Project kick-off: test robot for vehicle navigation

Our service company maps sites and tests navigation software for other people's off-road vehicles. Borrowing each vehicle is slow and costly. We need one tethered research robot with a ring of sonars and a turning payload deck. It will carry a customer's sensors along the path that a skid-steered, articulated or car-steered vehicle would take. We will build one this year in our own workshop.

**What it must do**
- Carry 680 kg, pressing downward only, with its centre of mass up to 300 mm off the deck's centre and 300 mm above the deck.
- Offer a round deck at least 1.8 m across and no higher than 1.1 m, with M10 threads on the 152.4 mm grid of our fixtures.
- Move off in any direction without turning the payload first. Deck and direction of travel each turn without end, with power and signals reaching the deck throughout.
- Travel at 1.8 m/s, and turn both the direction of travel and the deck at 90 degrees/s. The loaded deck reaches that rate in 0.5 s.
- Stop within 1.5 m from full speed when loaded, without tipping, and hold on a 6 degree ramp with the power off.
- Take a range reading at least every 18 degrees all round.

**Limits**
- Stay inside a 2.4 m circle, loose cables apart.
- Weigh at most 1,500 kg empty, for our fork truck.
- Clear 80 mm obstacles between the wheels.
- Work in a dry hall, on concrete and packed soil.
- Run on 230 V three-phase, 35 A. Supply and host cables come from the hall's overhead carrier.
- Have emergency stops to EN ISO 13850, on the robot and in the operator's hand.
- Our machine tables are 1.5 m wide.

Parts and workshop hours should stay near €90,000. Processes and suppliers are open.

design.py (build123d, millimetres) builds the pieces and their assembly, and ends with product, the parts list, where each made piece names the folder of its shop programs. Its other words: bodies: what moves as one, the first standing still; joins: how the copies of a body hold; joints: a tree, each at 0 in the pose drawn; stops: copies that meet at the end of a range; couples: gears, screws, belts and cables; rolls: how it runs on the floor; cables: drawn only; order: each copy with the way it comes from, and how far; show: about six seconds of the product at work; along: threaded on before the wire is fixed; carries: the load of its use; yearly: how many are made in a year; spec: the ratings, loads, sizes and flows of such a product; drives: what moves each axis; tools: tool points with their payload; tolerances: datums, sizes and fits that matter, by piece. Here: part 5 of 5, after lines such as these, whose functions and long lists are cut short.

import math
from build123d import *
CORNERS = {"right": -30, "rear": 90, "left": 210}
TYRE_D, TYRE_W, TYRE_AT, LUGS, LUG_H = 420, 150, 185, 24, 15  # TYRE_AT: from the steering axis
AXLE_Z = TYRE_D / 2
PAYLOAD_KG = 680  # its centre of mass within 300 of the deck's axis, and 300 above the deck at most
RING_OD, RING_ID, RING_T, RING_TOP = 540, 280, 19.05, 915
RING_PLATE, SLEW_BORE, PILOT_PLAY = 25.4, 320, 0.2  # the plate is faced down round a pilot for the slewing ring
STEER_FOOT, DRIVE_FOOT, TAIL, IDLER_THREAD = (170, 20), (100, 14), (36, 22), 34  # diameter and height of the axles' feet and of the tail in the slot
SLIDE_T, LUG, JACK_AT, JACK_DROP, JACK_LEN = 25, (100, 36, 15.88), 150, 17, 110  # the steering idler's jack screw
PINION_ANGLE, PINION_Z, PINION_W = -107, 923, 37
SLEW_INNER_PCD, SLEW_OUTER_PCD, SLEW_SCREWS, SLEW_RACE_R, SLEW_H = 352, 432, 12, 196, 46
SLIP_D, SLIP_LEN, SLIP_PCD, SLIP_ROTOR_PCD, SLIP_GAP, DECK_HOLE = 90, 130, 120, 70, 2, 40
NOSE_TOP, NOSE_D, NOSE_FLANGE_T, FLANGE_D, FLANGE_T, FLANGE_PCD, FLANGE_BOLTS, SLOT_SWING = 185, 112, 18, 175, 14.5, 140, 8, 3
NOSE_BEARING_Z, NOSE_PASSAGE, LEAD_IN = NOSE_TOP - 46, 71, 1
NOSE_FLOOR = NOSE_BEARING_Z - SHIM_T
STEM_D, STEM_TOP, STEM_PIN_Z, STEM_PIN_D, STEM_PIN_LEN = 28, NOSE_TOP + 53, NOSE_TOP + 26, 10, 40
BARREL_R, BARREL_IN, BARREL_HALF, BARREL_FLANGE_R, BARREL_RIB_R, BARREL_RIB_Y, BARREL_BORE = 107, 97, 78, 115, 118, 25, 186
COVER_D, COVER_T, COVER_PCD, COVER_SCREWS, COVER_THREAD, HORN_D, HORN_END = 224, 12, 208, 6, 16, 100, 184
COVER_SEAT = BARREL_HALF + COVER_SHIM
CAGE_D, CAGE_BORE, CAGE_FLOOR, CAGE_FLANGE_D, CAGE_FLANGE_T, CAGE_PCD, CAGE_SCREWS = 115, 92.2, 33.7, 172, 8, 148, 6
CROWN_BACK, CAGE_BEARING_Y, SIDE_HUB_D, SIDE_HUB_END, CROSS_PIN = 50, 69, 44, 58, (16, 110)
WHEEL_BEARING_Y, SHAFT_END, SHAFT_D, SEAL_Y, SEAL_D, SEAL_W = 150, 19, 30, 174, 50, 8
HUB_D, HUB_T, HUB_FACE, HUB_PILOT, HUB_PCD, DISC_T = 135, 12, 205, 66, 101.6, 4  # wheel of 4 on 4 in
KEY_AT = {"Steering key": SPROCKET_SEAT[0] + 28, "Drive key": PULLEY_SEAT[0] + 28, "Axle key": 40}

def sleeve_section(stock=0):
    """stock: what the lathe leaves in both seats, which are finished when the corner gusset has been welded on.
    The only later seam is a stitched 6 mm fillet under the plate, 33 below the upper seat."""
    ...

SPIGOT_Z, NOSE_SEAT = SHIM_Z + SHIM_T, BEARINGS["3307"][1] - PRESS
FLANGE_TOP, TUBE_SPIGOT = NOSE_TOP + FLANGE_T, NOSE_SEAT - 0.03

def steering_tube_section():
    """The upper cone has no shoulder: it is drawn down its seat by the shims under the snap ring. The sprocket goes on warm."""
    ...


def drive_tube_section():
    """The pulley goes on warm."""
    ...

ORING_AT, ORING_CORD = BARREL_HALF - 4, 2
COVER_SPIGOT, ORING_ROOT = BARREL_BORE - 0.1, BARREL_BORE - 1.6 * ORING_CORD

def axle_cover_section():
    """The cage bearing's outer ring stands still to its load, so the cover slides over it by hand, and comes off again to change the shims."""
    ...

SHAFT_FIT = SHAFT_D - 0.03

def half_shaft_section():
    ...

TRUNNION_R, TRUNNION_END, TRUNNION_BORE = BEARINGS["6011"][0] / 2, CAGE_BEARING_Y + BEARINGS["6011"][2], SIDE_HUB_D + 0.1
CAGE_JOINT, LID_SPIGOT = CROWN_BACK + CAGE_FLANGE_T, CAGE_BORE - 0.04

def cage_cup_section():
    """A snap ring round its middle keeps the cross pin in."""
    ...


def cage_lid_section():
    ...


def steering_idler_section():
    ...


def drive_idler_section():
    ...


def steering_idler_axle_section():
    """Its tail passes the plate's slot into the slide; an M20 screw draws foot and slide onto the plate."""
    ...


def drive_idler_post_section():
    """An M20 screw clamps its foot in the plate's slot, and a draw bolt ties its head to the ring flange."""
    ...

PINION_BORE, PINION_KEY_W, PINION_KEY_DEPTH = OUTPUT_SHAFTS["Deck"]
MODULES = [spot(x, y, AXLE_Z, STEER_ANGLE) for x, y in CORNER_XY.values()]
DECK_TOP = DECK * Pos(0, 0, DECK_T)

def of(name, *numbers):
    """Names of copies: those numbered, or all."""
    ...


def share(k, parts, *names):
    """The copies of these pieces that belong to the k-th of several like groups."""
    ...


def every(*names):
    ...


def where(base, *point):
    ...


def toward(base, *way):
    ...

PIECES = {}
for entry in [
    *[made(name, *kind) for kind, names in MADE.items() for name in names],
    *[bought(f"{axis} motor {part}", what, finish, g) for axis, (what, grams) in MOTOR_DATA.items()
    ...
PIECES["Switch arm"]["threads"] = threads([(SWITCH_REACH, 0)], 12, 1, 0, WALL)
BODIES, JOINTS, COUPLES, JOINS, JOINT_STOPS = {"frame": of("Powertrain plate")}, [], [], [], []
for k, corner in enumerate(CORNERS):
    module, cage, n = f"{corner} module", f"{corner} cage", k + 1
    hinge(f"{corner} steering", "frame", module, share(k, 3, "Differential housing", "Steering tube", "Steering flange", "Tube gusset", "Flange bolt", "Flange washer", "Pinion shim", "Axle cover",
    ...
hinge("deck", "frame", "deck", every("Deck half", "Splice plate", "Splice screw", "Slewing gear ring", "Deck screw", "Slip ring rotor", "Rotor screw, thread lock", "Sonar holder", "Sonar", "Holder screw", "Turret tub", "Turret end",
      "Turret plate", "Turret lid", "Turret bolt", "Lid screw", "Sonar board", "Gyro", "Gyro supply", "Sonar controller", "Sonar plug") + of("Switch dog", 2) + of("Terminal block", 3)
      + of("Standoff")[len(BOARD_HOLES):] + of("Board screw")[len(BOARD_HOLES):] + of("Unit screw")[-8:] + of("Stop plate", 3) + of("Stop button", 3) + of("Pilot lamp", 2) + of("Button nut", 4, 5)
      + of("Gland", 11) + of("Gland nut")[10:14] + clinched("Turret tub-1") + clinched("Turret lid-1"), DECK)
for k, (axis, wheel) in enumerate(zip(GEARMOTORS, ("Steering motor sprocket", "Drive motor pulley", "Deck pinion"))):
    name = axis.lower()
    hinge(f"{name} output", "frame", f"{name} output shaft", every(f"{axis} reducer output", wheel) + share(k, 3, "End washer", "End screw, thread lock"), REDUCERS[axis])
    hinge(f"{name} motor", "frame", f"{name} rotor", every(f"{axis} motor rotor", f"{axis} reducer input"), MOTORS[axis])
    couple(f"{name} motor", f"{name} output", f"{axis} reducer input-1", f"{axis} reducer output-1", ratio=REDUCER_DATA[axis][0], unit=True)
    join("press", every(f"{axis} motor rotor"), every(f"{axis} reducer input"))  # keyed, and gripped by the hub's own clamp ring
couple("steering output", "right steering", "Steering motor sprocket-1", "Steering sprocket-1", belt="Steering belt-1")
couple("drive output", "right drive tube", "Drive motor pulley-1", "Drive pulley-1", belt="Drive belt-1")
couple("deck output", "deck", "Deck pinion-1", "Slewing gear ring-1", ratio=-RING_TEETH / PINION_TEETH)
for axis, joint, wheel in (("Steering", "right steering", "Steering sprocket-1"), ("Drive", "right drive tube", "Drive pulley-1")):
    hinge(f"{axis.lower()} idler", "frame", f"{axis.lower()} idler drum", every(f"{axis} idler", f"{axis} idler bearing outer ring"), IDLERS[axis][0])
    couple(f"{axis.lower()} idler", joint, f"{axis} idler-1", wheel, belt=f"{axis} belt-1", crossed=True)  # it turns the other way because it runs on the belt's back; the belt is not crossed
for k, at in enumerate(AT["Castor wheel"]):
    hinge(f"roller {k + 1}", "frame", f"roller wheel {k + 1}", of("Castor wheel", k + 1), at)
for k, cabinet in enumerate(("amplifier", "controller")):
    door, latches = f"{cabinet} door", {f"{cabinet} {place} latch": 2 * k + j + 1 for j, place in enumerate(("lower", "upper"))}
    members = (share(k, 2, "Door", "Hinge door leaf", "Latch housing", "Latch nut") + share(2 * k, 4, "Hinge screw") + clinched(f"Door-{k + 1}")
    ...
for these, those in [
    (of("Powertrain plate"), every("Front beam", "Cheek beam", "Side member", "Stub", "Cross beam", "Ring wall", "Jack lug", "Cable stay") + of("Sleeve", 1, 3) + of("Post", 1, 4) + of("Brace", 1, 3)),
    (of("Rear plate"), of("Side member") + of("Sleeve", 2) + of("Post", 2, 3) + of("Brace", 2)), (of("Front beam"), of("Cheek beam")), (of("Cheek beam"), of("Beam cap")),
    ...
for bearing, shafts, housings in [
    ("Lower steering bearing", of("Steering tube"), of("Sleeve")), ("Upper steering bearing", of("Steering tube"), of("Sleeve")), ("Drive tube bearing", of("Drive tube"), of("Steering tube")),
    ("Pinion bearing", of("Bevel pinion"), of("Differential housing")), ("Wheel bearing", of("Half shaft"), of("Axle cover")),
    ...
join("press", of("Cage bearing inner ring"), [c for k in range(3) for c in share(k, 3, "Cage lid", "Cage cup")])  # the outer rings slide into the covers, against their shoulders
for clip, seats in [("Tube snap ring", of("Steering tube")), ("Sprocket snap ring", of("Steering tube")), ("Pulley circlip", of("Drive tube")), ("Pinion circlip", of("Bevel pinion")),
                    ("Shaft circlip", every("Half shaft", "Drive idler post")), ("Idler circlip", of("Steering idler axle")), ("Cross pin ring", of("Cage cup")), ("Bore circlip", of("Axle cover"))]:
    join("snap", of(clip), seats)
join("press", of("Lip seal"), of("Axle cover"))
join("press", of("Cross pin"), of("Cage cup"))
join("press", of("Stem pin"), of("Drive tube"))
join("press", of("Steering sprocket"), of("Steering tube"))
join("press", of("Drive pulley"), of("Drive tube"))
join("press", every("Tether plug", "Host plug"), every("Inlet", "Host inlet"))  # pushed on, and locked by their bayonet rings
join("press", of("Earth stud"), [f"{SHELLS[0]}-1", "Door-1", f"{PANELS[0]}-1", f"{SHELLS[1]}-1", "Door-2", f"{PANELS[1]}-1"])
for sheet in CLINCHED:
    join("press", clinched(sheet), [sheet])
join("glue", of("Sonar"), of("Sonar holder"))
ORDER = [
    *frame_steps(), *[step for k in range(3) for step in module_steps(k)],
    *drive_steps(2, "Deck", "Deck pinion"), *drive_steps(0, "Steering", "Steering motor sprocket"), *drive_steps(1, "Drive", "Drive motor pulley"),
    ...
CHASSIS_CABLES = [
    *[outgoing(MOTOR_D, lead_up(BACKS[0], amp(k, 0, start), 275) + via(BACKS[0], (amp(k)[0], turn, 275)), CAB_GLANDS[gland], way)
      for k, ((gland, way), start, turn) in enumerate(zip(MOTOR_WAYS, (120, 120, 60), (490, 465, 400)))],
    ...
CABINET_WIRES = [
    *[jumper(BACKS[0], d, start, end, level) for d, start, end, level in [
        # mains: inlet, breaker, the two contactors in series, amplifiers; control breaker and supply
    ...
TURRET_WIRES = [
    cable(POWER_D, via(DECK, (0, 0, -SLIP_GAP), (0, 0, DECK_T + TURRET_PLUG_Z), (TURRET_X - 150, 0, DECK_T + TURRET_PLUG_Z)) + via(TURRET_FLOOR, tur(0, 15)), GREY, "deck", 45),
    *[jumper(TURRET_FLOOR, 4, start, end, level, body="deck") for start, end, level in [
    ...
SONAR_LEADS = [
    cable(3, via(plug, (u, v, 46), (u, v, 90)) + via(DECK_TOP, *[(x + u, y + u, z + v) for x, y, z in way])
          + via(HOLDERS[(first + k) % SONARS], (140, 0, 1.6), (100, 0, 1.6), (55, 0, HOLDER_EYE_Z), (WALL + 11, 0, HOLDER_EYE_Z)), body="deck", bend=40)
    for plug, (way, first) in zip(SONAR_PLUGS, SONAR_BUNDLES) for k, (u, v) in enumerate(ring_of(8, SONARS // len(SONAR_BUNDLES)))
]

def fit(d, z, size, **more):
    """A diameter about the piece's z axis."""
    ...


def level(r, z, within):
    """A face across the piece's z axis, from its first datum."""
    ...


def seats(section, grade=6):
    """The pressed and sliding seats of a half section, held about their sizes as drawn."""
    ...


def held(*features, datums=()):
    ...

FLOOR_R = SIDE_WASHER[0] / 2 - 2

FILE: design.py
TOLERANCES = {
    "Sleeve": held(*seats(sleeve_section(), 7)),
    "Steering tube": held(*seats(steering_tube_section()), fit(TUBE_SPIGOT, SPIGOT_Z + 5, "h7")),
    "Drive tube": held(*seats(drive_tube_section()), fit(STEM_D, STEM_TOP - 10, "H7")),
    "Differential housing": held(fit(NOSE_SEAT, NOSE_BEARING_Z + 15, "JS6", ra=0.8), level(NOSE_SEAT / 2 - 2, NOSE_FLOOR, 0.1),
                                 *[{"at": [BARREL_BORE / 2, s * ORING_AT, 0], "size": "H7", "ra": 1.6} for s in (-1, 1)], datums=[(0, NOSE_D / 2, NOSE_TOP), (0, NOSE_SEAT / 2, NOSE_TOP - 10)]),
    "Axle cover": held(*seats(axle_cover_section()), fit(COVER_SPIGOT, COVER_SEAT - 2, "h7"), fit(ORING_ROOT, ORING_AT, "h9", ra=1.6), level(41, TRUNNION_END, 0.1),
                       datums=[(0, COVER_D / 2 - 3, COVER_SEAT), (0, COVER_SPIGOT / 2, COVER_SEAT - 2)]),
    "Half shaft": held(*seats(half_shaft_section()), fit(SHAFT_FIT, KEY_AT["Axle key"], "h6"), fit(SEAL_D, SEAL_Y + 2, "h9", ra=0.4), fit(HUB_PILOT, HUB_FACE + 3, "h9")),
    "Cage cup": held(*seats(cage_cup_section()), fit(TRUNNION_BORE, -SIDE_HUB_END, "H8", ra=0.8), fit(CAGE_BORE, CROWN_BACK, "H7"), level(FLOOR_R, -CAGE_FLOOR, 0.05),
                     level(CAGE_FLANGE_D / 2 - 3, CROWN_BACK, 0.05), level(TRUNNION_R + 2, -CAGE_BEARING_Y, 0.1), datums=[(0, CAGE_D / 2, CAGE_JOINT), (0, CAGE_BORE / 2, CROWN_BACK)]),
    "Cage lid": held(*seats(cage_lid_section()), fit(TRUNNION_BORE, SIDE_HUB_END, "H8", ra=0.8), fit(LID_SPIGOT, CROWN_BACK, "h7"), level(FLOOR_R, CAGE_FLOOR, 0.05),
                     level(TRUNNION_R + 2, CAGE_BEARING_Y, 0.1), datums=[(0, CAGE_D / 2, CAGE_JOINT), (0, LID_SPIGOT / 2, CROWN_BACK)]),
    "Steering idler": held(*seats(steering_idler_section())), "Drive idler": held(*seats(drive_idler_section())), "Drive idler post": held(*seats(drive_idler_post_section())),
    "Steering idler axle": held(*seats(steering_idler_axle_section()), fit(TAIL[0] - 0.1, -TAIL[1] / 2, "h9")),
    "Idler slide": held(fit(TAIL[0], SLIDE_T - 5, "H9")),
    "Deck pinion": held(fit(PINION_BORE, PINION_W / 2, "H7")),
    "Ring flange": held(fit(SLEW_BORE - PILOT_PLAY, RING_T + 2, "js9"), level(SLEW_RACE_R - 5, RING_T, 0.05), datums=[(0, SLEW_INNER_PCD / 2, RING_T)]),
}
SPOT_TURN = TYRE_AT / AXLE_Z  # wheel degrees for each degree of steering on the spot


def steered(angle):
    return {"right steering": angle, **{f"{corner} differential": -angle * SPOT_TURN for corner in CORNERS}}


product = {
    "name": "Synchro-drive research mobile robot with sonar ring",
    "yearly": 1,
    "pieces": PIECES,
    "bodies": BODIES,
    "joins": JOINS,

    "joints": JOINTS,
    "couples": COUPLES,
    "stops": JOINT_STOPS,
    # The steering belt turns all three modules and the drive belt all three axles; the torques are their sums.
    # Steering turns each housing round its pinion, so the controller turns the drive motor along; the drive tubes' angles are counted from their modules
    # The steering amplifier's current limit, 14 N m, keeps that motor to the rating of its reducer and belt.
    # Tipping: the front pairs' axes lie 355 from the middle, and the empty robot's centre of mass 96 toward them and 626 high. It tips at 4.0 m/s2 empty,
    # and at 2.2 with the payload at its limits. The controller holds travel ramp and speed x steering rate together to 1 m/s2, or to 1.3 in a stop. The drive motor's brake
    # is chosen weak enough: it stops the robot at 2.3 m/s2 empty and at 1.5 loaded, and holds it on 9 degrees of slope.
    # The controller also caps the three motors' joint shaft power at 7 kW, for the 35 A supply.
    "drives": [{"joint": "right steering", "by": every("Steering motor stator", "Steering motor rotor"), "rated": 1800, "peak": 2500, "speed": 90, "brake": True},
               {"joint": "right axle", "by": every("Drive motor stator", "Drive motor rotor"), "rated": 1000, "peak": 1400, "speed": 500, "brake": True, "with": "right steering"},
               {"joint": "deck", "by": every("Deck motor stator", "Deck motor rotor"), "rated": 2000, "peak": 3500, "speed": 90, "brake": True}],
    "tools": [{"on": "Deck half-1", "at": where(DECK_TOP, 0, DECK_HOLE, 0), "payload_kg": PAYLOAD_KG}],
    "rolls": {"along": toward(MODULES[0], 1, 0, 0), "wheels": [[f"{corner} axle", tyre] for k, corner in enumerate(CORNERS) for tyre in share(k, 3, "Tyre")], "driven_by": "right axle"},
    "carries": [{"on": of("Deck half"), "newtons": round(PAYLOAD_KG * 9.81)}],
    # Rails. 230 V three-phase, 35 A: tether, inlet, 40 A breaker, two contactors in series, three amplifiers (80 A peak; one braking resistor on their shared bus).
    #   24 V 15 A: the amplifier cabinet's supply, behind the 6 A breaker; no mains enters the other cabinet or the turret.
    #   5 V 20 A: the controller cabinet's converter, from 24 V by the link cable. 15 V 0.5 A and 5 V 3 A: the turret's converter, from 24 V by the slip ring.
    # Both tethers hang from an overhead carrier that follows the robot, and never lie on the floor; the mains comes from an outlet with a residual-current breaker.
    # Earth: tether, inlet, the blocks' earth bars, a stud on each shell, door and panel, a strap from each cabinet to the frame, and a core to each motor.
    # Motors: an amplifier each, by a screened 4 x 6 mm2 cable with the brake's 24 V pair, and a Hall cable for commutation; the three Hall cables share a gland with a three-hole insert.
    # Encoders, homing switch and deck index switch: motion control boards in the card cage, each by its own screened cable; the switches' two share a gland with a two-hole insert.
    # Stop: the buttons on both cabinets and the turret, and the operator's hand-held one at the host's end of the tether, lie in both channels of the safety relay,
    #   with the controller's watchdog and the braking resistor's thermal switch. Opened, it drops both contactors and the brakes' supply, and stays off until
    #   the reset button is pressed and let go with both contactors' mirror contacts closed. The lamp beside that button shows the drives live.
    # Brakes (0.9 A each): safety relay, interlock board. Each lifts only when its own amplifier holds torque and closes its brake contact.
    # Fans, lamps and hour meter: 24 V from the terminal blocks. The 50-core link cable joins the two cabinets' blocks.
    # Wires that run together inside the boxes are drawn as one
    # Gyro and sonar controller: turret terminal block, slip ring, amplifier cabinet's block, tether. Sonars: eight to each sonar board, by a 19-pole plug.
    "cables": CHASSIS_CABLES + CABINET_WIRES + TURRET_WIRES + SONAR_LEADS,
    "order": ORDER,
    "tolerances": TOLERANCES,
    "show": [{"move": {"right axle": 200, "deck": 45}, "seconds": 1.6}, {"move": {**steered(180), "deck": -45}, "seconds": 2}, {"move": {**steered(0), "deck": 180}, "seconds": 2},
             {"move": {"right axle": 0, "deck": 360}, "seconds": 2}],
    "spec": {"grams": 1200000, "size": [None, None, 1210], "volts": 230, "watts": 14000},
}
